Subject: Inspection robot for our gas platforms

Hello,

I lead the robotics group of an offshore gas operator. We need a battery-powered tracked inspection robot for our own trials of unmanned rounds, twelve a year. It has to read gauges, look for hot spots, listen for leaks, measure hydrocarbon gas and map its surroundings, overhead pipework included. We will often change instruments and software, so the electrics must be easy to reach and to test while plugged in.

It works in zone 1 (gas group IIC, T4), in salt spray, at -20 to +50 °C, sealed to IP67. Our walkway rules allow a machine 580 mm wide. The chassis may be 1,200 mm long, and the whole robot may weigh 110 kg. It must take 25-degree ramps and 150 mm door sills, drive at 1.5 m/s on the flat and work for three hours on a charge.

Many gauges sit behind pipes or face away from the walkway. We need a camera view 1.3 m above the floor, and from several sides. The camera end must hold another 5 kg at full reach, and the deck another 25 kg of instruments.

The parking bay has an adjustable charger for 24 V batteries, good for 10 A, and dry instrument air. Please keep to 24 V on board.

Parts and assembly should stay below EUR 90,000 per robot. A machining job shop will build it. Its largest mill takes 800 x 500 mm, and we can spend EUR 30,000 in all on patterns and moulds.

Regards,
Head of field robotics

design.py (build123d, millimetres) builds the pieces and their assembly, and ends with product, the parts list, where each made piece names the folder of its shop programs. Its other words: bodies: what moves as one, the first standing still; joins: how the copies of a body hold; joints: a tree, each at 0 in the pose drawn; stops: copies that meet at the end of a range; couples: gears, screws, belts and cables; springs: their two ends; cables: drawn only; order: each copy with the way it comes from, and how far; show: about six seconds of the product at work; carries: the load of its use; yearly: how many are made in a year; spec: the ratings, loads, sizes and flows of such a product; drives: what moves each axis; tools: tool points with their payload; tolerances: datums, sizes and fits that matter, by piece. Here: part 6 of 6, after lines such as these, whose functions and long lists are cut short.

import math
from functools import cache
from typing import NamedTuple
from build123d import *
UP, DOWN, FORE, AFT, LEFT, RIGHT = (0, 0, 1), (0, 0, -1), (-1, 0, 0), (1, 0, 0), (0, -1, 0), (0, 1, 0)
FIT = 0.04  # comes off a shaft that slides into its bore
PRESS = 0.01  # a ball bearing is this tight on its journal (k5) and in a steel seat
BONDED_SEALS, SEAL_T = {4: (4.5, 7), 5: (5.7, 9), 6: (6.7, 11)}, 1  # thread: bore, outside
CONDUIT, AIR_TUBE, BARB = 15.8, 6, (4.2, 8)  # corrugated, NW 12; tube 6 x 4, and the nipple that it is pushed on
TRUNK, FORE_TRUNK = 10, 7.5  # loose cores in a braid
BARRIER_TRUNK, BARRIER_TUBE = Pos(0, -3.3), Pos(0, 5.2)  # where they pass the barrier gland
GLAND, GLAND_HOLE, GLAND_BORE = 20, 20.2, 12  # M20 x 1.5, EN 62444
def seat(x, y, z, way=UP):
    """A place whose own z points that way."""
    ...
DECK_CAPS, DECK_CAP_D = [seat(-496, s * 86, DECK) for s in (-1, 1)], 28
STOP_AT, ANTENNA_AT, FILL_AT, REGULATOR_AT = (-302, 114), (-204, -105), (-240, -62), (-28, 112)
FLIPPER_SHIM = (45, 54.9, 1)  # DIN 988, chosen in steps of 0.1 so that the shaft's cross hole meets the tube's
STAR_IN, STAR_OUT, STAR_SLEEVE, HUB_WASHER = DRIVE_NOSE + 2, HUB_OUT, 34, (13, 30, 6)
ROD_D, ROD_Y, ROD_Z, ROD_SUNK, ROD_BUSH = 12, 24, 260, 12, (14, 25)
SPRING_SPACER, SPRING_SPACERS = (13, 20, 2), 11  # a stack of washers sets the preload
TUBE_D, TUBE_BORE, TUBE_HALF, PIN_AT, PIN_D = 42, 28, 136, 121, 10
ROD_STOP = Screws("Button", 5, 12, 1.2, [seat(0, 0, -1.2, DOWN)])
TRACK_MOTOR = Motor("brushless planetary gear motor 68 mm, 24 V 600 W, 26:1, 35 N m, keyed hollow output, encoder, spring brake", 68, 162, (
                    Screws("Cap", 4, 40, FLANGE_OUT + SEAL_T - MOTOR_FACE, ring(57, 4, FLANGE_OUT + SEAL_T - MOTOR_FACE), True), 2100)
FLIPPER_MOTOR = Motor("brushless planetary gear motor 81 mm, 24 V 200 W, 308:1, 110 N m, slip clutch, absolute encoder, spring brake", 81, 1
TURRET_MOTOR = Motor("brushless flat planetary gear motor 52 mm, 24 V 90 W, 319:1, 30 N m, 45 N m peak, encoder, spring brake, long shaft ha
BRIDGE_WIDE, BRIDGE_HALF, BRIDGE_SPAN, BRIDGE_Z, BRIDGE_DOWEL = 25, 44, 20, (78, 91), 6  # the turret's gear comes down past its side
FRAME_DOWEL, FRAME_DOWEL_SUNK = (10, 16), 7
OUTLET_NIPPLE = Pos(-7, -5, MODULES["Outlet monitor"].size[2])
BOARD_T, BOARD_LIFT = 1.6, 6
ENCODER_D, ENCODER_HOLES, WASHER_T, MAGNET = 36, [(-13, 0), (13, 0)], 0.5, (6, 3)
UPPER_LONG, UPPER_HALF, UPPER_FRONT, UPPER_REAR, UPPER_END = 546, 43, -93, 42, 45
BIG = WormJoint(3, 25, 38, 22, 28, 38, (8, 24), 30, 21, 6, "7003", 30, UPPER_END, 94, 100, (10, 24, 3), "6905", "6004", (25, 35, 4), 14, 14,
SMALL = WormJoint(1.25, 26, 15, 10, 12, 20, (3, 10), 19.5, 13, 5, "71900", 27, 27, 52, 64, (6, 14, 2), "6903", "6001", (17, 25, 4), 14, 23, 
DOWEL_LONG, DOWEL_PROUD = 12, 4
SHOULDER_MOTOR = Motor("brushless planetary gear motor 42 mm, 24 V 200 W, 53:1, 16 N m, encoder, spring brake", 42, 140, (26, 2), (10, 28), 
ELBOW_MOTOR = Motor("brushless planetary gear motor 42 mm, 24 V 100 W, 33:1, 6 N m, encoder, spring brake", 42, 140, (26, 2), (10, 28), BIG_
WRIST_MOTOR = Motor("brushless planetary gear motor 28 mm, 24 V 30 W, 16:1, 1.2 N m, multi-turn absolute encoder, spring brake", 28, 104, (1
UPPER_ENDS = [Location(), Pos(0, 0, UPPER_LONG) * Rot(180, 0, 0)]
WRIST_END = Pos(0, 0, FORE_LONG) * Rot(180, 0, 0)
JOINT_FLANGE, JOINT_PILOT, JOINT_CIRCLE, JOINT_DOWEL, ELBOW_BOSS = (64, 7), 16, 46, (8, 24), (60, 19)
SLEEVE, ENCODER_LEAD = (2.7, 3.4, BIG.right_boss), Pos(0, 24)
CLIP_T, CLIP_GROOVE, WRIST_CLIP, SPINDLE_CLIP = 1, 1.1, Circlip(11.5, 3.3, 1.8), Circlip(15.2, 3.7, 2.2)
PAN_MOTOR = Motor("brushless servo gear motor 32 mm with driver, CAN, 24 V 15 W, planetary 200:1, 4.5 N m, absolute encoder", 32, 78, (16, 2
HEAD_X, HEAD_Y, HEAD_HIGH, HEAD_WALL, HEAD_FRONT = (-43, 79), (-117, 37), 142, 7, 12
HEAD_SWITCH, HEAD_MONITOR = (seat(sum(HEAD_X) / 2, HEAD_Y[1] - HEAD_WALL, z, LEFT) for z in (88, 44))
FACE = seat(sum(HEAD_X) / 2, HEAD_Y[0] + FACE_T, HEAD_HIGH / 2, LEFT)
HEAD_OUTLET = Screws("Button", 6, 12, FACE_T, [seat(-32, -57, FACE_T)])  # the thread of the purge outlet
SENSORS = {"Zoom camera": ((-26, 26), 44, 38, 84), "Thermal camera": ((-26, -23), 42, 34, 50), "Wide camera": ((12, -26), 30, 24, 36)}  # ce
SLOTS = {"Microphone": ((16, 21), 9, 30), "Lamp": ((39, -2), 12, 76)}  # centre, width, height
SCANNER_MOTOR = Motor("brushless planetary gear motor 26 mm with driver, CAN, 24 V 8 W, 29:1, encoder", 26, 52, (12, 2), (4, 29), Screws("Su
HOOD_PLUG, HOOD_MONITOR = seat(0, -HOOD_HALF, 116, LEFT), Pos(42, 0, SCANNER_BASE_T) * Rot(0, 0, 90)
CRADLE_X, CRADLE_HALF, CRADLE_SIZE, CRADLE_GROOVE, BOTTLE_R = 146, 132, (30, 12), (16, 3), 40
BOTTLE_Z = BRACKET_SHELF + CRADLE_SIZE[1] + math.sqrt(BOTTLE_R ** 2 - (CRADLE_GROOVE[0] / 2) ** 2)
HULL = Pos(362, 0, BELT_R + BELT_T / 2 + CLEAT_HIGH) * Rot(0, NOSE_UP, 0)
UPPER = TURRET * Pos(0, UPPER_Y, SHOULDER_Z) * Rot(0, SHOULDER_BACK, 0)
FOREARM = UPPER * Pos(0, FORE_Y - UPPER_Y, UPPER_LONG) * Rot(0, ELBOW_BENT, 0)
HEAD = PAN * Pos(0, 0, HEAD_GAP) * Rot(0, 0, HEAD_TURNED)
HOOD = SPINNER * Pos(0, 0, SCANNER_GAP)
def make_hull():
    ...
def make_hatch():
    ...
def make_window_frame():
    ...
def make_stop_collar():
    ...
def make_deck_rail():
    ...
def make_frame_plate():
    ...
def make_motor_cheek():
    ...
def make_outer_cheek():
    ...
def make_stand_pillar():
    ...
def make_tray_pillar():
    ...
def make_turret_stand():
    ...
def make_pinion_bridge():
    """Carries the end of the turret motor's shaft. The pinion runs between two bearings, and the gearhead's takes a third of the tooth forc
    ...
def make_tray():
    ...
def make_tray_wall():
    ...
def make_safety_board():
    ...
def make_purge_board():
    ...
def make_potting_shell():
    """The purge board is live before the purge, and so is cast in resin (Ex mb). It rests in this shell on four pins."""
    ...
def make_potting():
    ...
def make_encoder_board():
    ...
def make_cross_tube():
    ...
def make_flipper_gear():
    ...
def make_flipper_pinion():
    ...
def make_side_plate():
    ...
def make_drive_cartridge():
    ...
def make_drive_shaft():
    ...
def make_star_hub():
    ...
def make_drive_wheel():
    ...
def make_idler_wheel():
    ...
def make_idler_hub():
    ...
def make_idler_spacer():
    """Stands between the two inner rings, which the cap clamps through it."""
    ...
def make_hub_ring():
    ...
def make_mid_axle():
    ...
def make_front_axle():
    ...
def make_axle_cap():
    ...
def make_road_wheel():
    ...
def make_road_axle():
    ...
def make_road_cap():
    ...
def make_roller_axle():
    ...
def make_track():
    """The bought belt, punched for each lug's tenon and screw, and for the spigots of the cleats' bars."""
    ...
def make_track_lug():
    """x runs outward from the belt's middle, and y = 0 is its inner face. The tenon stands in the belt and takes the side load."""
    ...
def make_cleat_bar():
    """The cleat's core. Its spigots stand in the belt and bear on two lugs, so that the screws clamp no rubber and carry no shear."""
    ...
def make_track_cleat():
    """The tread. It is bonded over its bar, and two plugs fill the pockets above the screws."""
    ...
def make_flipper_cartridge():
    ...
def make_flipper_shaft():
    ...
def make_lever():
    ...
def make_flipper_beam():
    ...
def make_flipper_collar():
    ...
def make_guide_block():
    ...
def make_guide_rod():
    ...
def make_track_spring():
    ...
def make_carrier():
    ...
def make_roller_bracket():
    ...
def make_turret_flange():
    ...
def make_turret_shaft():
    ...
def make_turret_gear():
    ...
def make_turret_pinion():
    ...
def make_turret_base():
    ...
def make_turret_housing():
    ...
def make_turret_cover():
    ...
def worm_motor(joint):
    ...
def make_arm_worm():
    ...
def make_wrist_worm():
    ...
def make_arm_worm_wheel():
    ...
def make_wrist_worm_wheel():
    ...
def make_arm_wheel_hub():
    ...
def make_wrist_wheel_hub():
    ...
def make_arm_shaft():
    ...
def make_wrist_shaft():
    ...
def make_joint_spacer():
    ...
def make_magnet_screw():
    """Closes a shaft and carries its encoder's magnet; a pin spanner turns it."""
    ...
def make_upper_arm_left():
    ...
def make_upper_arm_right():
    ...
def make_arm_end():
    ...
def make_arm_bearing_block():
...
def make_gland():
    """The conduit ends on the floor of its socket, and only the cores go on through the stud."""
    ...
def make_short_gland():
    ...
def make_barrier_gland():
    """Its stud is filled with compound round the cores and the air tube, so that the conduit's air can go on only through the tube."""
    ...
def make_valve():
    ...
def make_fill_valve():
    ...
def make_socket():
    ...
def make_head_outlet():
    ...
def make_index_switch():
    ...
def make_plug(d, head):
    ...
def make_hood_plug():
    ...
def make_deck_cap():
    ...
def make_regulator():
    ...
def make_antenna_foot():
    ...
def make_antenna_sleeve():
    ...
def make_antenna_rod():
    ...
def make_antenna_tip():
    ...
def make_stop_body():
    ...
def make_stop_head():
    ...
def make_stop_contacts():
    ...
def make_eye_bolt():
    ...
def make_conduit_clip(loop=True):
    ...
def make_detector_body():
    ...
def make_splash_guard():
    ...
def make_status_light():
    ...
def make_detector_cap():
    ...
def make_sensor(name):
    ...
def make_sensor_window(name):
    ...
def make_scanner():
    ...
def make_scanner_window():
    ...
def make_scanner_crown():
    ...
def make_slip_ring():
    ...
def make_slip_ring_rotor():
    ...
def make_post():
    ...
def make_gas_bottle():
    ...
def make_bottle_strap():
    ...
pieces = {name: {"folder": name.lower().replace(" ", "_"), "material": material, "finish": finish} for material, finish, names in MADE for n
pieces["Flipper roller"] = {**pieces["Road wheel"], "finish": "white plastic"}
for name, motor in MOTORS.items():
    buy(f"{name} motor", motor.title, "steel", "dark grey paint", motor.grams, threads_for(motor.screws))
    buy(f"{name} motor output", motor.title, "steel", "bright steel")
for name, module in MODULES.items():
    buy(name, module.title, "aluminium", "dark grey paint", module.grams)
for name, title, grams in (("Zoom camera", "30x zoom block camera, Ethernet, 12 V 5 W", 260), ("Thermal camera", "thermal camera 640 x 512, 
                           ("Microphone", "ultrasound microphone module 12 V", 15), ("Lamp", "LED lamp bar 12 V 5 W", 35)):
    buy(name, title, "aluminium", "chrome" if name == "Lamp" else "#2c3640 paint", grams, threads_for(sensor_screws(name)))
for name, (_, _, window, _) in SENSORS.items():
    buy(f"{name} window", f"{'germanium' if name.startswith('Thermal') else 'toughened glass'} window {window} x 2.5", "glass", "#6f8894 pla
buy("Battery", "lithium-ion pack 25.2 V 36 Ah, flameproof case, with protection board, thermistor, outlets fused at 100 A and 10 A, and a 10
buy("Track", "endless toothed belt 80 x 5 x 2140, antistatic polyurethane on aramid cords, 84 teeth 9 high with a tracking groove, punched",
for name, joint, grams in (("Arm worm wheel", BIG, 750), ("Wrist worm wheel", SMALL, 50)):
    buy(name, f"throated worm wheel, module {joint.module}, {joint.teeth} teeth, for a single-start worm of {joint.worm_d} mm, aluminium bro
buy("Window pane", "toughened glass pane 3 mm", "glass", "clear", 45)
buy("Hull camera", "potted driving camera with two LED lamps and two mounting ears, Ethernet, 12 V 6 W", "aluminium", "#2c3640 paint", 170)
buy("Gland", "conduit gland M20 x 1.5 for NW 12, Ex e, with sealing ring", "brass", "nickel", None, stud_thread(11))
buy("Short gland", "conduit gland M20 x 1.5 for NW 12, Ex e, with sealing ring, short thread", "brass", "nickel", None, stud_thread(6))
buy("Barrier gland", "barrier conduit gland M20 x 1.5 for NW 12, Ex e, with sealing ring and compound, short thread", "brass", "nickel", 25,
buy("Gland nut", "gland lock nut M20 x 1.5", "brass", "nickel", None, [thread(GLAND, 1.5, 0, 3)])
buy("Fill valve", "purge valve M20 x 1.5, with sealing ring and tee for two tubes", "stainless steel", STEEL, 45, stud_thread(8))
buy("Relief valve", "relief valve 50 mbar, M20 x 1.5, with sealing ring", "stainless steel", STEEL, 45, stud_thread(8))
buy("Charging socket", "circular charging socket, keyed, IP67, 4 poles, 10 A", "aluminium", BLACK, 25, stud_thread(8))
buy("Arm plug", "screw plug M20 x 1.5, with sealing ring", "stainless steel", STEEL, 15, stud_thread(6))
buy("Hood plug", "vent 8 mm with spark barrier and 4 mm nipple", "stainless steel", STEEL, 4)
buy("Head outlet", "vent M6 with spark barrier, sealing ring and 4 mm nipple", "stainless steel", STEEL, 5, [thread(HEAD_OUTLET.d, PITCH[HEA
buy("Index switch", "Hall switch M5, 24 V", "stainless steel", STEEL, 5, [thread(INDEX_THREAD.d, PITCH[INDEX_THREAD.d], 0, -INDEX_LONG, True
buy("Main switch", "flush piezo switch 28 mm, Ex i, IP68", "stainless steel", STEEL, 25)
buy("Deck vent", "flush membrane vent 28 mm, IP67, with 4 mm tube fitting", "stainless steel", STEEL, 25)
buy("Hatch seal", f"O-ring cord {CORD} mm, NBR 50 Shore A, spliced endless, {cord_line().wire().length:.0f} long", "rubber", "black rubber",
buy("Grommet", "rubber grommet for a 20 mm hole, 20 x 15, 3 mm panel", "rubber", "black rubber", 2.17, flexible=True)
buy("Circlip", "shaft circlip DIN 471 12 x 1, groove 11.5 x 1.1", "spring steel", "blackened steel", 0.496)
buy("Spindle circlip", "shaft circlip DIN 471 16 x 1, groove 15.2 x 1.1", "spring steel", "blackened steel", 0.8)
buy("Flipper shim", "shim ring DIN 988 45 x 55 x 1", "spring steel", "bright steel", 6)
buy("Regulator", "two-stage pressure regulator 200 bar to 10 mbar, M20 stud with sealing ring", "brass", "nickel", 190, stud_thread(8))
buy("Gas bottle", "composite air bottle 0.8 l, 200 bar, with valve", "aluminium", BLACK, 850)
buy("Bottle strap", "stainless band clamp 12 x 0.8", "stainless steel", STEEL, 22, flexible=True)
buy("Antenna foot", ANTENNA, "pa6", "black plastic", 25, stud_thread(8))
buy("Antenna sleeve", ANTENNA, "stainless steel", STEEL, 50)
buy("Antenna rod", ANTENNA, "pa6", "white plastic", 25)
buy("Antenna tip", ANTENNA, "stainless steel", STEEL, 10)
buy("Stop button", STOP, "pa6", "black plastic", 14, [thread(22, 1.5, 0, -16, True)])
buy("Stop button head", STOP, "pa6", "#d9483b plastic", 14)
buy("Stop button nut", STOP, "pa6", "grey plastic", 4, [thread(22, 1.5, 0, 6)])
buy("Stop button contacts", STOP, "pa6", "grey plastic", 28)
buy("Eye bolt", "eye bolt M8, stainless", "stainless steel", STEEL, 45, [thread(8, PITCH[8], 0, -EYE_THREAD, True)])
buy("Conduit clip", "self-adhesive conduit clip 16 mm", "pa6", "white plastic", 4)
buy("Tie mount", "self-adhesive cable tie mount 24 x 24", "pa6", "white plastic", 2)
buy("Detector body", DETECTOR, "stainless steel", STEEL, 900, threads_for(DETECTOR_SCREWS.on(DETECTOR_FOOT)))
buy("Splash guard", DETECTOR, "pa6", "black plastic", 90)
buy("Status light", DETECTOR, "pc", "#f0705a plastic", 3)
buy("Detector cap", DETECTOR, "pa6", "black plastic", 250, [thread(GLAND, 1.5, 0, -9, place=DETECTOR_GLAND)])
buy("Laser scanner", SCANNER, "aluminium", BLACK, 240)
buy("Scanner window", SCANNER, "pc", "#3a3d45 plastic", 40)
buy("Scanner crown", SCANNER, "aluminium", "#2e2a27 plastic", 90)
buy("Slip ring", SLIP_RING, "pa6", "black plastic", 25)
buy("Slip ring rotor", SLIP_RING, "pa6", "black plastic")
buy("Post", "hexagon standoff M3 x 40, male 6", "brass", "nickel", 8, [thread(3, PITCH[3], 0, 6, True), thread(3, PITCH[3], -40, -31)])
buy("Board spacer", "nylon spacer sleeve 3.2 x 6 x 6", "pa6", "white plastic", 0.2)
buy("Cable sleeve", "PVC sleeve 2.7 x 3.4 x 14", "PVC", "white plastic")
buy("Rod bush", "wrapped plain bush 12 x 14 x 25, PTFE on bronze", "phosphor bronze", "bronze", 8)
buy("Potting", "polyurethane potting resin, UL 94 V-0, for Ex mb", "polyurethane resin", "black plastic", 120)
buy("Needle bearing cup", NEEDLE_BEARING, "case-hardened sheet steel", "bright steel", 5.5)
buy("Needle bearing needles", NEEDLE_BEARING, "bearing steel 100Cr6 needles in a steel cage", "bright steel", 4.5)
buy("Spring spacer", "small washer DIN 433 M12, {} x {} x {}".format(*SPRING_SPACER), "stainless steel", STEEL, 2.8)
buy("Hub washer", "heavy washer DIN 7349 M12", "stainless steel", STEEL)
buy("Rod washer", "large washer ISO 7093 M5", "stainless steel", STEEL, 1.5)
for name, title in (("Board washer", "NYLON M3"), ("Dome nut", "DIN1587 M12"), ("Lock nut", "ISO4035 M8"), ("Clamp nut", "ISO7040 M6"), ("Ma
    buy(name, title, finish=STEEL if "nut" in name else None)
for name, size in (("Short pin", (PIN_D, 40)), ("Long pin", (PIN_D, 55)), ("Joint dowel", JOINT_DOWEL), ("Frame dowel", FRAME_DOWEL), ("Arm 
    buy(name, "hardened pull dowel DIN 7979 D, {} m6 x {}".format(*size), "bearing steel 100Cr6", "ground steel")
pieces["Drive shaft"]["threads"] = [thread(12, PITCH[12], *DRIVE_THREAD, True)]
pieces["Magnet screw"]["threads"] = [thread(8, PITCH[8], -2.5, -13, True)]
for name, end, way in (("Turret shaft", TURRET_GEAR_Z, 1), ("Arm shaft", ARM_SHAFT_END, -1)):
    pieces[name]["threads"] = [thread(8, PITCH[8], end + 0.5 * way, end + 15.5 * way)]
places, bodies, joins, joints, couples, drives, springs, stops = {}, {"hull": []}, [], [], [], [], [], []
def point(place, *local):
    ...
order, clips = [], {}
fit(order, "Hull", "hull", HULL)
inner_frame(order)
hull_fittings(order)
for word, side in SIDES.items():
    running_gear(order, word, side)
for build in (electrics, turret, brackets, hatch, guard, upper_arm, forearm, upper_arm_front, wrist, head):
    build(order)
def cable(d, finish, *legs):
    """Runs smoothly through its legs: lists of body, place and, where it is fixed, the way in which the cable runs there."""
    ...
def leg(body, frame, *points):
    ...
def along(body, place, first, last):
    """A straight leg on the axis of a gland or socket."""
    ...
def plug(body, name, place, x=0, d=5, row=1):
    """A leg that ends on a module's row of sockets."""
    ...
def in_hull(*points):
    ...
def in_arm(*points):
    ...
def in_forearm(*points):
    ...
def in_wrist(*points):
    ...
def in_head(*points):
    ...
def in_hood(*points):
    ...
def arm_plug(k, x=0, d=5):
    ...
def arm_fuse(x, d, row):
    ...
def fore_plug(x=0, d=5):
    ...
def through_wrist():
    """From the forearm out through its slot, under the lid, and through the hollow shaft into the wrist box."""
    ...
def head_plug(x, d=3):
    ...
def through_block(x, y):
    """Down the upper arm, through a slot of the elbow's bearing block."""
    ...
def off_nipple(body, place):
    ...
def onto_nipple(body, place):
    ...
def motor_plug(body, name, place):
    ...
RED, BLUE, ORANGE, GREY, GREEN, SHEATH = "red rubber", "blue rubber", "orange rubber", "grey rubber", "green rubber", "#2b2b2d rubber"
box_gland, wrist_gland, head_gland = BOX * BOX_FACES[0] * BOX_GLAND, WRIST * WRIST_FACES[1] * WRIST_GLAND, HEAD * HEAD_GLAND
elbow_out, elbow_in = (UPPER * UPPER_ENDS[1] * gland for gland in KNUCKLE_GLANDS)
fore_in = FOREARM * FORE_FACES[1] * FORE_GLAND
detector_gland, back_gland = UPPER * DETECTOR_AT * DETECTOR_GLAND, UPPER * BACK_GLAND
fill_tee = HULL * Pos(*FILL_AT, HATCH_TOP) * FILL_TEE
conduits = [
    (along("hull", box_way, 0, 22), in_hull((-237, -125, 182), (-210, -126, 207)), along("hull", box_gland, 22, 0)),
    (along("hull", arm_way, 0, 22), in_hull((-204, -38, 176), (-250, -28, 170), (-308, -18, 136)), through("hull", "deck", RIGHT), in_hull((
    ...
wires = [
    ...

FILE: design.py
    (FORE_TRUNK, GREY, along("upper arm", elbow_out, 0, -10), in_arm((13, 20, 572), (-15, 19, 566), (-29, 19, 540)), through_block(-28, 18), in_arm((-20, 16, 455), (-15, 14, 400), (-19, 14, 340)), arm_fuse(-14, FORE_TRUNK, 1)),
    (5, GREY, arm_fuse(-4, 5, -1), in_arm((-37, 7, 304), (-44, 13, 299)), arm_plug(0, 10)),
    (6, GREY, arm_fuse(0, 6, 1), in_arm((-13, 0, 305), (-5, -1, 297), (-8, -4, 259), (-23, -8, 245)), arm_plug(1, 10, 6)),
    *((5, ORANGE, arm_plug(k, -10), leg("upper arm", UPPER * end, (-66, -11, 245), (-58, -3, 242), (-BIG.centre, 0, 234))) for k, end in enumerate(UPPER_ENDS[::-1])),
    (4, GREY, along("upper arm", back_gland, 0, -10), in_arm((-20, 4, 228), (-14, 10, 250), (-3, 15, 273), (-7, 14, 302), (-18, 8, 306)), arm_fuse(-7, 4, 1)),
    (2.5, GREY, in_arm((0, 48, -12), (1, 48, -19)), along("upper arm", UPPER * seat(0, 0, -24, RIGHT), UPPER_HALF, 25), in_arm((-9, 17, -23), (-26, 20, -7), (-27, 19, 30), (-26, 19, 60), (-14, 18, 96), (-20, 14, 201), (-41, -4, 244)), arm_plug(1, 2, 2.5)),
    (2.5, GREY, in_arm((0, 48, 534), (1, 48, 527)), along("upper arm", UPPER * seat(0, 0, UPPER_LONG - 24, RIGHT), UPPER_HALF, 25), in_arm((-7, 18, 521), (-21, 22, 512)), through_block(-24, 25), in_arm((-11, 25, 452), (-12, 24, 340), (-40, 21, 308)), arm_plug(0, 0, 2.5)),
    (4, GREY, along("forearm", fore_in, -4, -10), in_forearm((-30, 9, -11), (15, 6, 21), (24, 4, 48), (24, 5, 68), (14, 10, 84)), fore_plug(8, 4)),
    (4, ORANGE, fore_plug(-10, 4), in_forearm((-22, 0, 120), (-9, -12, 190), (-20, -3, 232)), motor_plug("forearm", "Wrist", FOREARM * WRIST_END * worm_motor(SMALL))),

    (FORE_TRUNK, GREY, along("forearm", fore_in, 0, -10), in_forearm((-28, 6, -14), (22, -1, 6), (27, -2, 49), (22, -4, 72), (20, 9, 200), (26, 18, 329)), through_wrist(), in_wrist((1, 6, -13), (-3, 5, -58), (18, 16, -73), (36, 22, -69), (51, 19, -66)), along("wrist box", wrist_gland, -9, 0)),
    (5, ORANGE, along("wrist box", wrist_gland, -4, -9), in_wrist((65, 12, -72), (37, 23, -84), (18, 15, -107), (12, 5, -124), (20, 0, -133), (31, 0, -134))),
    (6, GREY, along("head", head_gland, 0, -16), in_head((66, -55, 36), (71, 6, 76), (58, 9, 98)), head_plug(18, 6)),
    (3, GREY, along("head", head_gland, -4, -16), in_head((50, -61, 22), (40, -17, 44)), plug("head", "Outlet monitor", HEAD * HEAD_MONITOR, 6, 3)),
    *((3, GREEN, head_plug(x), leg("head", HEAD * FACE, (*centre, -104), (*centre, -deep + 1))) for x, (centre, deep) in zip((-18, -11, -4, 3, 10), (*((at, deep) for at, _, _, deep in SENSORS.values()), *((at, 18) for at, _, _ in SLOTS.values())))),
]
air_tubes = [
    (off_nipple("hull", fill_tee * seat(0, 0, 0, FORE)), in_hull((-276, -70, 103), (-330, -83, 93), (-390, -76, 86), (-450, -70, 66), (-520, -66, 40))),
    (off_nipple("hull", fill_tee * seat(0, 0, 0, AFT)), in_hull((-200, -66, 105), (-140, -84, 106), (-70, -96, 103), (-24, -106, 84), (20, -120, 56))),
    (along("upper arm", elbow_in * BARRIER_TUBE, 0, -8), in_arm((10, -20, 567), (-12, -20, 560), (-22, -20, 536), (-23, -18, 516)), through_block(-24, -15), in_arm((-14, -13, 451), (-6, -12, 380), (-5, -13, 273), (-8, -16, 150), (-15, -18, 90), (-24, -19, 59), (-26, -19, 44), (-24, -20, 1), (-12, -22, -24))),
    (off_nipple("head", HEAD * HEAD_MONITOR * OUTLET_NIPPLE), in_head((6, -20, 32), (-9, -56, 18)), onto_nipple("head", HEAD * FACE * HEAD_OUTLET.seats[0] * seat(0, 0, -HEAD_OUTLET.length, DOWN))),
    (off_nipple("scanner", HOOD * HOOD_MONITOR * OUTLET_NIPPLE), in_hood((43, -7, 60), (23, -3, 99), (7, -12, 113)), onto_nipple("scanner", HOOD * HOOD_PLUG * seat(0, 0, -6, DOWN))),
]
hose = cable(6, "black rubber", in_hull((CRADLE_X, 124, BOTTLE_Z + 12), (CRADLE_X - 6, 126, 156), (112, 126, 164), (57, 122.5, 161), (16, 116, 143), (REGULATOR_AT[0] + 15, REGULATOR_AT[1], 130)))  # braided, 300 bar, to the regulator
vent_tube = cable(4, "white plastic", leg("hull", HULL * DECK_CAPS[1], (0, 0, -9), (2, 0, -13), (15, -4, -26)), in_hull((-425, 55, 89), (-397, 23, 86), (-372, 12, 84)))
cables = [*(cable(CONDUIT, SHEATH, *legs) for legs in conduits), *(cable(*wire) for wire in wires), *(cable(AIR_TUBE, "white plastic", *legs) for legs in air_tubes), hose, vent_tube]


def copies(name, piece):
    return [place * piece for place in places[name]]


if __name__ == "__main__":
    assembly = Compound(children=[
        *copies("Hull", make_hull()),  # Hull
        *copies("Frame plate", make_frame_plate()),  # Frame plate
        *copies("Stand pillar", make_stand_pillar()),  # Stand pillar
        *copies("Tray pillar", make_tray_pillar()),  # Tray pillar
        *copies("Turret stand", make_turret_stand()),  # Turret stand
        *copies("Pinion bridge", make_pinion_bridge()),  # Pinion bridge
        *copies("Turret pinion", make_turret_pinion()),  # Turret pinion
        *copies("Encoder board", make_encoder_board()),  # Encoder board
        *copies("Motor cheek", make_motor_cheek()),  # Motor cheek
        *copies("Flipper pinion", make_flipper_pinion()),  # Flipper pinion
        *copies("Outer cheek", make_outer_cheek()),  # Outer cheek
        *copies("Cross tube", make_cross_tube()),  # Cross tube
        *copies("Flipper gear", make_flipper_gear()),  # Flipper gear
        *copies("Window frame", make_window_frame()),  # Window frame
        *copies("Side plate", make_side_plate()),  # Side plate
        *copies("Road axle", make_road_axle()),  # Road axle
        *copies("Axle cap", make_axle_cap()),  # Axle cap
        *copies("Road wheel", make_road_wheel()),  # Road wheel
        *copies("Road cap", make_road_cap()),  # Road cap
        *copies("Flipper cartridge", make_flipper_cartridge()),  # Flipper cartridge
        *copies("Drive shaft", make_drive_shaft()),  # Drive shaft
        *copies("Drive cartridge", make_drive_cartridge()),  # Drive cartridge
        *copies("Drive wheel", make_drive_wheel()),  # Drive wheel
        *copies("Star hub", make_star_hub()),  # Star hub
        *copies("Mid axle", make_mid_axle()),  # Mid axle
        *copies("Idler wheel", make_idler_wheel()),  # Idler wheel
        *copies("Idler hub", make_idler_hub()),  # Idler hub
        *copies("Idler spacer", make_idler_spacer()),  # Idler spacer
        *copies("Hub ring", make_hub_ring()),  # Hub ring
        *copies("Carrier", make_carrier()),  # Carrier
        *copies("Guide rod", make_guide_rod()),  # Guide rod
        *copies("Spring spacer", make_ring(*SPRING_SPACER)),  # Spring spacer
        *copies("Track spring", make_track_spring()),  # Track spring
        *copies("Guide block", make_guide_block()),  # Guide block
        *copies("Flipper beam", make_flipper_beam()),  # Flipper beam
        *copies("Lever", make_lever()),  # Lever
        *copies("Roller bracket", make_roller_bracket()),  # Roller bracket
        *copies("Roller axle", make_roller_axle()),  # Roller axle
        *copies("Flipper roller", make_road_wheel()),  # Flipper roller
        *copies("Front axle", make_front_axle()),  # Front axle
        *copies("Flipper shaft", make_flipper_shaft()),  # Flipper shaft
        *copies("Flipper collar", make_flipper_collar()),  # Flipper collar
        *copies("Track", make_track()),  # Track
        *copies("Track lug", make_track_lug()),  # Track lug
        *copies("Track cleat", make_track_cleat()),  # Track cleat
        *copies("Cleat bar", make_cleat_bar()),  # Cleat bar
        *copies("Tray wall", make_tray_wall()),  # Tray wall
        *copies("Tray", make_tray()),  # Tray
        *copies("Safety board", make_safety_board()),  # Safety board
        *copies("Purge board", make_purge_board()),  # Purge board
        *copies("Potting shell", make_potting_shell()),  # Potting shell
        *copies("Potting", make_potting()),  # Potting
        *copies("Turret shaft", make_turret_shaft()),  # Turret shaft
        *copies("Turret base", make_turret_base()),  # Turret base
        *copies("Turret housing", make_turret_housing()),  # Turret housing
        *copies("Turret cover", make_turret_cover()),  # Turret cover
        *copies("Turret flange", make_turret_flange()),  # Turret flange
        *copies("Turret gear", make_turret_gear()),  # Turret gear
        *copies("Magnet screw", make_magnet_screw()),  # Magnet screw
        *copies("Guard bracket", make_guard_bracket()),  # Guard bracket
        *copies("Rub strip", make_rub_strip()),  # Rub strip
        *copies("Bottle cradle", make_bottle_cradle()),  # Bottle cradle
        *copies("Hatch", make_hatch()),  # Hatch
        *copies("Box top", make_box_top()),  # Box top
        *copies("Spindle housing", make_spindle_housing()),  # Spindle housing
        *copies("Scanner base", make_scanner_base()),  # Scanner base
        *copies("Spindle hub", make_spindle_hub()),  # Spindle hub
        *copies("Scanner shaft", make_scanner_shaft()),  # Scanner shaft
        *copies("Scanner collar", make_scanner_collar()),  # Scanner collar
        *copies("Scanner hood", make_scanner_hood()),  # Scanner hood
        *copies("Scanner gasket", make_scanner_gasket()),  # Scanner gasket
        *copies("Scanner gear", make_scanner_gear()),  # Scanner gear
        *copies("Scanner shelf", make_scanner_shelf()),  # Scanner shelf
        *copies("Scanner pinion", make_scanner_pinion()),  # Scanner pinion
        *copies("Box floor", make_box_floor()),  # Box floor
        *copies("Box side", make_box_side()),  # Box side
        *copies("Box gasket", make_box_gasket()),  # Box gasket
        *copies("Box front cover", make_box_front_cover()),  # Box front cover
        *copies("Box back cover", make_box_back_cover()),  # Box back cover
        *copies("Stop collar", make_stop_collar()),  # Stop collar
        *copies("Deck rail", make_deck_rail()),  # Deck rail
        *copies("Guard", make_guard()),  # Guard
        *copies("Guard left end", make_guard_left_end()),  # Guard left end
        *copies("Guard right end", make_guard_right_end()),  # Guard right end
        *copies("Joint spacer", make_joint_spacer()),  # Joint spacer
        *copies("Arm shaft", make_arm_shaft()),  # Arm shaft
        *copies("Upper arm right", make_upper_arm_right()),  # Upper arm right
        *copies("Arm wheel hub", make_arm_wheel_hub()),  # Arm wheel hub
        *copies("Arm worm wheel", make_arm_worm_wheel()),  # Arm worm wheel
        *copies("Arm worm", make_arm_worm()),  # Arm worm
        *copies("Arm end", make_arm_end()),  # Arm end
        *copies("Arm bearing block", make_arm_bearing_block()),  # Arm bearing block
        *copies("Arm motor mount", make_arm_motor_mount()),  # Arm motor mount
        *copies("Arm rib", make_arm_rib()),  # Arm rib
        *copies("Arm step", make_arm_step()),  # Arm step
        *copies("Upper arm left", make_upper_arm_left()),  # Upper arm left
        *copies("Arm front gasket", make_arm_front_gasket()),  # Arm front gasket
        *copies("Arm front cover", make_arm_front_cover()),  # Arm front cover
        *copies("Arm back gasket", make_arm_back_gasket()),  # Arm back gasket
        *copies("Arm back cover", make_arm_back_cover()),  # Arm back cover
        *copies("Knuckle gasket", make_knuckle_gasket()),  # Knuckle gasket
        *copies("Shoulder cover", make_shoulder_cover()),  # Shoulder cover
        *copies("Elbow cover", make_elbow_cover()),  # Elbow cover
        *copies("Arm pad", make_arm_pad()),  # Arm pad
        *copies("Arm bumper", make_arm_bumper()),  # Arm bumper
        *copies("Tip bumper", make_tip_bumper()),  # Tip bumper
        *copies("Clamp bar", make_clamp_bar()),  # Clamp bar
        *copies("Dome gasket", make_dome_gasket()),  # Dome gasket
        *copies("Encoder dome", make_encoder_dome()),  # Encoder dome
        *copies("Forearm right", make_forearm_right()),  # Forearm right
        *copies("Wrist wheel hub", make_wrist_wheel_hub()),  # Wrist wheel hub
        *copies("Wrist worm wheel", make_wrist_worm_wheel()),  # Wrist worm wheel
        *copies("Wrist worm", make_wrist_worm()),  # Wrist worm
        *copies("Forearm tip", make_forearm_tip()),  # Forearm tip
        *copies("Wrist bearing block", make_wrist_bearing_block()),  # Wrist bearing block
        *copies("Wrist motor mount", make_wrist_motor_mount()),  # Wrist motor mount
        *copies("Forearm rib", make_forearm_rib()),  # Forearm rib
        *copies("Forearm end", make_forearm_end()),  # Forearm end
        *copies("Forearm left", make_forearm_left()),  # Forearm left
        *copies("Forearm gasket", make_forearm_gasket()),  # Forearm gasket
        *copies("Forearm top cover", make_forearm_top_cover()),  # Forearm top cover
        *copies("Forearm bottom cover", make_forearm_bottom_cover()),  # Forearm bottom cover
        *copies("Elbow gasket", make_elbow_gasket()),  # Elbow gasket
        *copies("Elbow cap", make_elbow_cap()),  # Elbow cap
        *copies("Wrist box", make_wrist_box()),  # Wrist box
        *copies("Pan shelf", make_pan_shelf()),  # Pan shelf
        *copies("Pan collar", make_pan_collar()),  # Pan collar
        *copies("Pan shaft", make_pan_shaft()),  # Pan shaft
        *copies("Wrist gasket", make_wrist_gasket()),  # Wrist gasket
        *copies("Wrist front cover", make_wrist_front_cover()),  # Wrist front cover
        *copies("Wrist back cover", make_wrist_back_cover()),  # Wrist back cover
        *copies("Wrist shaft", make_wrist_shaft()),  # Wrist shaft
        *copies("Lid gasket", make_lid_gasket()),  # Lid gasket
        *copies("Cable lid", make_cable_lid()),  # Cable lid
        *copies("Head frame", make_head_frame()),  # Head frame
        *copies("Face plate", make_face_plate()),  # Face plate
        *copies("Thermal bezel", make_thermal_bezel()),  # Thermal bezel
        *copies("Face bumper", make_face_bumper()),  # Face bumper
        *copies("Head gasket", make_head_gasket()),  # Head gasket
        *copies("Head cover", make_head_cover()),  # Head cover
        *copies("Side bumper", make_side_bumper()),  # Side bumper
        *copies("Track motor", make_motor_case(TRACK_MOTOR)),  # Track motor
        *copies("Track motor output", make_motor_output(TRACK_MOTOR)),  # Track motor output
        *copies("Flipper motor", make_motor_case(FLIPPER_MOTOR)),  # Flipper motor
        *copies("Flipper motor output", make_motor_output(FLIPPER_MOTOR)),  # Flipper motor output
        *copies("Turret motor", make_motor_case(TURRET_MOTOR)),  # Turret motor
        *copies("Turret motor output", make_motor_output(TURRET_MOTOR)),  # Turret motor output
        *copies("Shoulder motor", make_motor_case(SHOULDER_MOTOR)),  # Shoulder motor
        *copies("Shoulder motor output", make_motor_output(SHOULDER_MOTOR)),  # Shoulder motor output
        *copies("Elbow motor", make_motor_case(ELBOW_MOTOR)),  # Elbow motor
        *copies("Elbow motor output", make_motor_output(ELBOW_MOTOR)),  # Elbow motor output
        *copies("Wrist motor", make_motor_case(WRIST_MOTOR)),  # Wrist motor
        *copies("Wrist motor output", make_motor_output(WRIST_MOTOR)),  # Wrist motor output
        *copies("Pan motor", make_motor_case(PAN_MOTOR)),  # Pan motor
        *copies("Pan motor output", make_motor_output(PAN_MOTOR)),  # Pan motor output
        *copies("Scanner motor", make_motor_case(SCANNER_MOTOR)),  # Scanner motor
        *copies("Scanner motor output", make_motor_output(SCANNER_MOTOR)),  # Scanner motor output
        *copies("Power drive", make_module("Power drive")),  # Power drive
        *copies("Joint drive", make_module("Joint drive")),  # Joint drive
        *copies("Contactor", make_module("Contactor")),  # Contactor
        *copies("Inertial unit", make_module("Inertial unit")),  # Inertial unit
        *copies("Pressure switch", make_module("Pressure switch")),  # Pressure switch
        *copies("Computer", make_module("Computer")),  # Computer
        *copies("Radio", make_module("Radio")),  # Radio
        *copies("Fuse block", make_module("Fuse block")),  # Fuse block
        *copies("Terminal block", make_module("Terminal block")),  # Terminal block
        *copies("Head switch", make_module("Head switch")),  # Head switch
        *copies("Plus block", make_module("Plus block")),  # Plus block
        *copies("Minus block", make_module("Minus block")),  # Minus block
        *copies("Arm fuse block", make_module("Arm fuse block")),  # Arm fuse block
        *copies("Outlet monitor", make_outlet_monitor()),  # Outlet monitor
        *copies("Zoom camera", make_sensor("Zoom camera")),  # Zoom camera
        *copies("Thermal camera", make_sensor("Thermal camera")),  # Thermal camera
        *copies("Wide camera", make_sensor("Wide camera")),  # Wide camera
        *copies("Microphone", make_sensor("Microphone")),  # Microphone
        *copies("Lamp", make_sensor("Lamp")),  # Lamp
        *copies("Zoom camera window", make_sensor_window("Zoom camera")),  # Zoom camera window
        *copies("Thermal camera window", make_sensor_window("Thermal camera")),  # Thermal camera window
        *copies("Wide camera window", make_sensor_window("Wide camera")),  # Wide camera window
        *copies("Battery", make_battery()),  # Battery
        *copies("Window pane", make_window_pane()),  # Window pane
        *copies("Hull camera", make_hull_camera()),  # Hull camera
        *copies("Gland", make_gland()),  # Gland
        *copies("Short gland", make_short_gland()),  # Short gland
        *copies("Barrier gland", make_barrier_gland()),  # Barrier gland
        *copies("Gland nut", make_nut(GLAND, 23, 3)),  # Gland nut
        *copies("Fill valve", make_fill_valve()),  # Fill valve
        *copies("Relief valve", make_valve()),  # Relief valve
        *copies("Charging socket", make_socket()),  # Charging socket
        *copies("Arm plug", make_plug(GLAND, 24)),  # Arm plug
        *copies("Hood plug", make_hood_plug()),  # Hood plug
        *copies("Head outlet", make_head_outlet()),  # Head outlet
        *copies("Index switch", make_index_switch()),  # Index switch
        *copies("Main switch", make_deck_cap()),  # Main switch
        *copies("Deck vent", make_deck_cap()),  # Deck vent
        *copies("Hatch seal", make_hatch_seal()),  # Hatch seal
        *copies("Grommet", make_grommet_grommet()),  # Grommet
        *copies("Spindle circlip", make_clip_ring(SPINDLE_CLIP)),  # Spindle circlip
        *copies("Circlip", make_clip_ring(WRIST_CLIP)),  # Circlip
        *copies("Regulator", make_regulator()),  # Regulator
        *copies("Gas bottle", make_gas_bottle()),  # Gas bottle
        *copies("Bottle strap", make_bottle_strap()),  # Bottle strap
        *copies("Antenna foot", make_antenna_foot()),  # Antenna foot
        *copies("Antenna sleeve", make_antenna_sleeve()),  # Antenna sleeve
        *copies("Antenna rod", make_antenna_rod()),  # Antenna rod
        *copies("Antenna tip", make_antenna_tip()),  # Antenna tip
        *copies("Stop button", make_stop_body()),  # Stop button
        *copies("Stop button head", make_stop_head()),  # Stop button head
        *copies("Stop button nut", make_nut(22, 27, 6)),  # Stop button nut
        *copies("Stop button contacts", make_stop_contacts()),  # Stop button contacts
        *copies("Eye bolt", make_eye_bolt()),  # Eye bolt
        *copies("Conduit clip", make_conduit_clip()),  # Conduit clip
        *copies("Tie mount", make_conduit_clip(False)),  # Tie mount
        *copies("Detector body", make_detector_body()),  # Detector body
        *copies("Splash guard", make_splash_guard()),  # Splash guard
        *copies("Status light", make_status_light()),  # Status light
        *copies("Detector cap", make_detector_cap()),  # Detector cap
        *copies("Laser scanner", make_scanner()),  # Laser scanner
        *copies("Scanner window", make_scanner_window()),  # Scanner window
        *copies("Scanner crown", make_scanner_crown()),  # Scanner crown
        *copies("Slip ring", make_slip_ring()),  # Slip ring
        *copies("Slip ring rotor", make_slip_ring_rotor()),  # Slip ring rotor
        *copies("Post", make_post()),  # Post
        *copies("Board spacer", make_ring(3.2, 6, BOARD_LIFT)),  # Board spacer
        *copies("Cable sleeve", make_ring(*SLEEVE)),  # Cable sleeve
        *copies("Rod bush", make_ring(ROD_D + FIT, ROD_BUSH[0] + 2 * FIT, ROD_BUSH[1])),  # Rod bush
        *copies("Hub washer", make_ring(*HUB_WASHER)),  # Hub washer
        *copies("Flipper shim", make_ring(*FLIPPER_SHIM)),  # Flipper shim
        *copies("Rod washer", make_ring(5.3, 15, ROD_STOP.grip)),  # Rod washer
        *copies("Board washer", make_ring(3.2, 7, WASHER_T)),  # Board washer
        *copies("Dome nut", make_dome_nut()),  # Dome nut
        *copies("Lock nut", make_nut(8, 13, 4)),  # Lock nut
        *copies("Clamp nut", make_locking_nut()),  # Clamp nut
        *copies("Magnet", make_pin(*MAGNET)),  # Magnet
        *copies("Short pin", make_pin(PIN_D + 2 * PRESS, 40)),  # Short pin
        *copies("Long pin", make_pin(PIN_D + 2 * PRESS, 55)),  # Long pin
        *copies("Joint dowel", make_pin(JOINT_DOWEL[0] + 2 * PRESS, JOINT_DOWEL[1])),  # Joint dowel
        *copies("Frame dowel", make_pin(FRAME_DOWEL[0] + 2 * PRESS, FRAME_DOWEL[1])),  # Frame dowel
        *copies("Arm dowel", make_pin(BIG.dowel + 2 * PRESS, DOWEL_LONG)),  # Arm dowel
        *copies("Wrist dowel", make_pin(SMALL.dowel + 2 * PRESS, DOWEL_LONG)),  # Wrist dowel
        *copies("Bridge dowel", make_pin(BRIDGE_DOWEL + 2 * PRESS, DOWEL_LONG)),  # Bridge dowel
        *copies("Needle bearing cup", make_needle_bearing_cup()),  # Needle bearing cup
        *copies("Needle bearing needles", make_needle_bearing_needles()),  # Needle bearing needles
        *copies("Bearing 32006 inner", make_taper_inner_ring()),  # Bearing 32006 inner
        *copies("Bearing 32006 outer", make_taper_outer_ring()),  # Bearing 32006 outer
        *copies("Bearing 6001 inner", make_bearing("6001", False)),  # Bearing 6001 inner
        *copies("Bearing 6001 outer", make_bearing("6001", True)),  # Bearing 6001 outer
        *copies("Bearing 6002 inner", make_bearing("6002", False)),  # Bearing 6002 inner
        *copies("Bearing 6002 outer", make_bearing("6002", True)),  # Bearing 6002 outer
        *copies("Bearing 6004 inner", make_bearing("6004", False)),  # Bearing 6004 inner
        *copies("Bearing 6004 outer", make_bearing("6004", True)),  # Bearing 6004 outer
        *copies("Bearing 6006 inner", make_bearing("6006", False)),  # Bearing 6006 inner
        *copies("Bearing 6006 outer", make_bearing("6006", True)),  # Bearing 6006 outer
        *copies("Bearing 6201 inner", make_bearing("6201", False)),  # Bearing 6201 inner
        *copies("Bearing 6201 outer", make_bearing("6201", True)),  # Bearing 6201 outer
        *copies("Bearing 6803 inner", make_bearing("6803", False)),  # Bearing 6803 inner
        *copies("Bearing 6803 outer", make_bearing("6803", True)),  # Bearing 6803 outer
        *copies("Bearing 6903 inner", make_bearing("6903", False)),  # Bearing 6903 inner
        *copies("Bearing 6903 outer", make_bearing("6903", True)),  # Bearing 6903 outer
        *copies("Bearing 6905 inner", make_bearing("6905", False)),  # Bearing 6905 inner
        *copies("Bearing 6905 outer", make_bearing("6905", True)),  # Bearing 6905 outer
        *copies("Bearing 7003 inner", make_bearing("7003", False)),  # Bearing 7003 inner
        *copies("Bearing 7003 outer", make_bearing("7003", True)),  # Bearing 7003 outer
        *copies("Bearing 71900 inner", make_bearing("71900", False)),  # Bearing 71900 inner
        *copies("Bearing 71900 outer", make_bearing("71900", True)),  # Bearing 71900 outer
        *copies("Bonded seal M4", make_ring(*BONDED_SEALS[4], SEAL_T)),  # Bonded seal M4
        *copies("Bonded seal M5", make_ring(*BONDED_SEALS[5], SEAL_T)),  # Bonded seal M5
        *copies("Button screw 3x10", make_screw("Button", 3, 10)),  # Button screw 3x10
        *copies("Button screw 3x12", make_screw("Button", 3, 12)),  # Button screw 3x12
        *copies("Button screw 3x6", make_screw("Button", 3, 6)),  # Button screw 3x6
        *copies("Button screw 4x10", make_screw("Button", 4, 10)),  # Button screw 4x10
        *copies("Button screw 4x20", make_screw("Button", 4, 20)),  # Button screw 4x20
        *copies("Button screw 5x12", make_screw("Button", 5, 12)),  # Button screw 5x12
        *copies("Button screw 5x16", make_screw("Button", 5, 16)),  # Button screw 5x16
        *copies("Button screw 5x35", make_screw("Button", 5, 35)),  # Button screw 5x35
        *copies("Button screw 6x16", make_screw("Button", 6, 16)),  # Button screw 6x16
        *copies("Cap screw 3x16", make_screw("Cap", 3, 16)),  # Cap screw 3x16
        *copies("Cap screw 4x20", make_screw("Cap", 4, 20)),  # Cap screw 4x20
        *copies("Cap screw 4x40", make_screw("Cap", 4, 40)),  # Cap screw 4x40
        *copies("Cap screw 5x12", make_screw("Cap", 5, 12)),  # Cap screw 5x12
        *copies("Cap screw 5x16", make_screw("Cap", 5, 16)),  # Cap screw 5x16
        *copies("Cap screw 5x20", make_screw("Cap", 5, 20)),  # Cap screw 5x20
        *copies("Cap screw 6x120", make_screw("Cap", 6, 120)),  # Cap screw 6x120
        *copies("Cap screw 6x16", make_screw("Cap", 6, 16)),  # Cap screw 6x16
        *copies("Cap screw 6x20", make_screw("Cap", 6, 20)),  # Cap screw 6x20
        *copies("Cap screw 6x25", make_screw("Cap", 6, 25)),  # Cap screw 6x25
        *copies("Hex screw 8x40", make_screw("Hex", 8, 40)),  # Hex screw 8x40
        *copies("Key 3x10", make_key(3, 10)),  # Key 3x10
        *copies("Key 5x32", make_key(5, 32)),  # Key 5x32
        *copies("Key 6x18", make_key(6, 18)),  # Key 6x18
        *copies("Key 6x22", make_key(6, 22)),  # Key 6x22
        *copies("Key 8x24", make_key(8, 24)),  # Key 8x24
        *copies("O-ring 16x2", make_o_ring(16, 2)),  # O-ring 16x2
        *copies("O-ring 28x2", make_o_ring(28, 2)),  # O-ring 28x2
        *copies("O-ring 48x2", make_o_ring(48, 2)),  # O-ring 48x2
        *copies("O-ring 66x2", make_o_ring(66, 2)),  # O-ring 66x2
        *copies("O-ring 92x2", make_o_ring(92, 2)),  # O-ring 92x2
        *copies("Set screw 3x4", make_screw("Set", 3, 4)),  # Set screw 3x4
        *copies("Set screw 4x5", make_screw("Set", 4, 5)),  # Set screw 4x5
        *copies("Set screw 5x6", make_screw("Set", 5, 6)),  # Set screw 5x6
        *copies("Set screw 6x8", make_screw("Set", 6, 8)),  # Set screw 6x8
        *copies("Shaft seal 17x25x4", make_seal(17, 25, 4)),  # Shaft seal 17x25x4
        *copies("Shaft seal 20x26x4", make_seal(20, 26, 4)),  # Shaft seal 20x26x4
        *copies("Shaft seal 25x35x4", make_seal(25, 35, 4)),  # Shaft seal 25x35x4
        *copies("Shaft seal 25x40x7", make_seal(25, 40, 7)),  # Shaft seal 25x40x7
        *copies("Shaft seal 35x55x7", make_seal(35, 55, 7)),  # Shaft seal 35x55x7
        *copies("Shaft seal 38x55x7", make_seal(38, 55, 7)),  # Shaft seal 38x55x7
        *copies("Sunk screw 3x10", make_screw("Sunk", 3, 10)),  # Sunk screw 3x10
        *copies("Sunk screw 3x12", make_screw("Sunk", 3, 12)),  # Sunk screw 3x12
        *copies("Sunk screw 3x16", make_screw("Sunk", 3, 16)),  # Sunk screw 3x16
        *copies("Sunk screw 3x6", make_screw("Sunk", 3, 6)),  # Sunk screw 3x6
        *copies("Sunk screw 3x8", make_screw("Sunk", 3, 8)),  # Sunk screw 3x8
        *copies("Sunk screw 4x12", make_screw("Sunk", 4, 12)),  # Sunk screw 4x12
        *copies("Sunk screw 4x16", make_screw("Sunk", 4, 16)),  # Sunk screw 4x16
        *copies("Sunk screw 5x16", make_screw("Sunk", 5, 16)),  # Sunk screw 5x16
        *copies("Sunk screw 5x20", make_screw("Sunk", 5, 20)),  # Sunk screw 5x20
        *copies("Sunk screw 5x25", make_screw("Sunk", 5, 25)),  # Sunk screw 5x25
        *copies("Sunk screw 6x16", make_screw("Sunk", 6, 16)),  # Sunk screw 6x16
        *copies("Sunk screw 6x20", make_screw("Sunk", 6, 20)),  # Sunk screw 6x20
        *copies("Sunk screw 6x25", make_screw("Sunk", 6, 25)),  # Sunk screw 6x25
        *copies("Tapping screw 2.9x13", make_screw("Tapping", 2.9, 13)),  # Tapping screw 2.9x13

        *copies("Tapping screw 2.9x9.5", make_screw("Tapping", 2.9, 9.5)),  # Tapping screw 2.9x9.5
        *copies("Tapping screw 3.5x16", make_screw("Tapping", 3.5, 16)),  # Tapping screw 3.5x16
        *copies("Tapping screw 3.5x22", make_screw("Tapping", 3.5, 22)),  # Tapping screw 3.5x22
    ])

product = {
    "name": "Tracked offshore inspection robot",
    "yearly": 12,
    "pieces": pieces,
    "bodies": bodies,
    "joins": joins,
    "joints": joints,
    "stops": stops,
    "couples": couples,
    "springs": springs,
    "drives": drives,
    "tools": [{"on": "Head frame-1", "at": point(HEAD, 0, 0, HEAD_HIGH / 2), "payload_kg": 5}],
    "cables": cables,
    "order": order,
    "tolerances": {"together": [["Hull", "Frame plate"], ["Pinion bridge", "Turret stand"], ["Turret housing", "Arm shaft"], ["Forearm right", "Arm shaft"]]},  # their dowel holes are reamed through both at assembly
    "carries": [{"on": ["Hull-1"], "newtons": 250}],
    "show": [
        {"move": {"left drive": -180, "right drive": -180, "flippers": -3, "scanner": 120}, "seconds": 1},
        {"move": {"turret": 55, "shoulder": -66, "elbow": 70, "wrist": -35, "pan": -110, "flippers": 3, "scanner": 300}, "seconds": 1.8},
        {"move": {"turret": -45, "shoulder": -30, "elbow": 88, "wrist": -70, "pan": -170, "flippers": 0, "scanner": 500}, "seconds": 1.6},
        {"move": {"turret": 0, "shoulder": 0, "elbow": 0, "wrist": 0, "pan": 0, "left drive": 0, "right drive": 0, "scanner": 720}, "seconds": 1.8},
    ],
    "spec": {"grams": 90000, "size": [None, 580, None], "volts": 24, "ip": 67, "run_hours": 3},
}
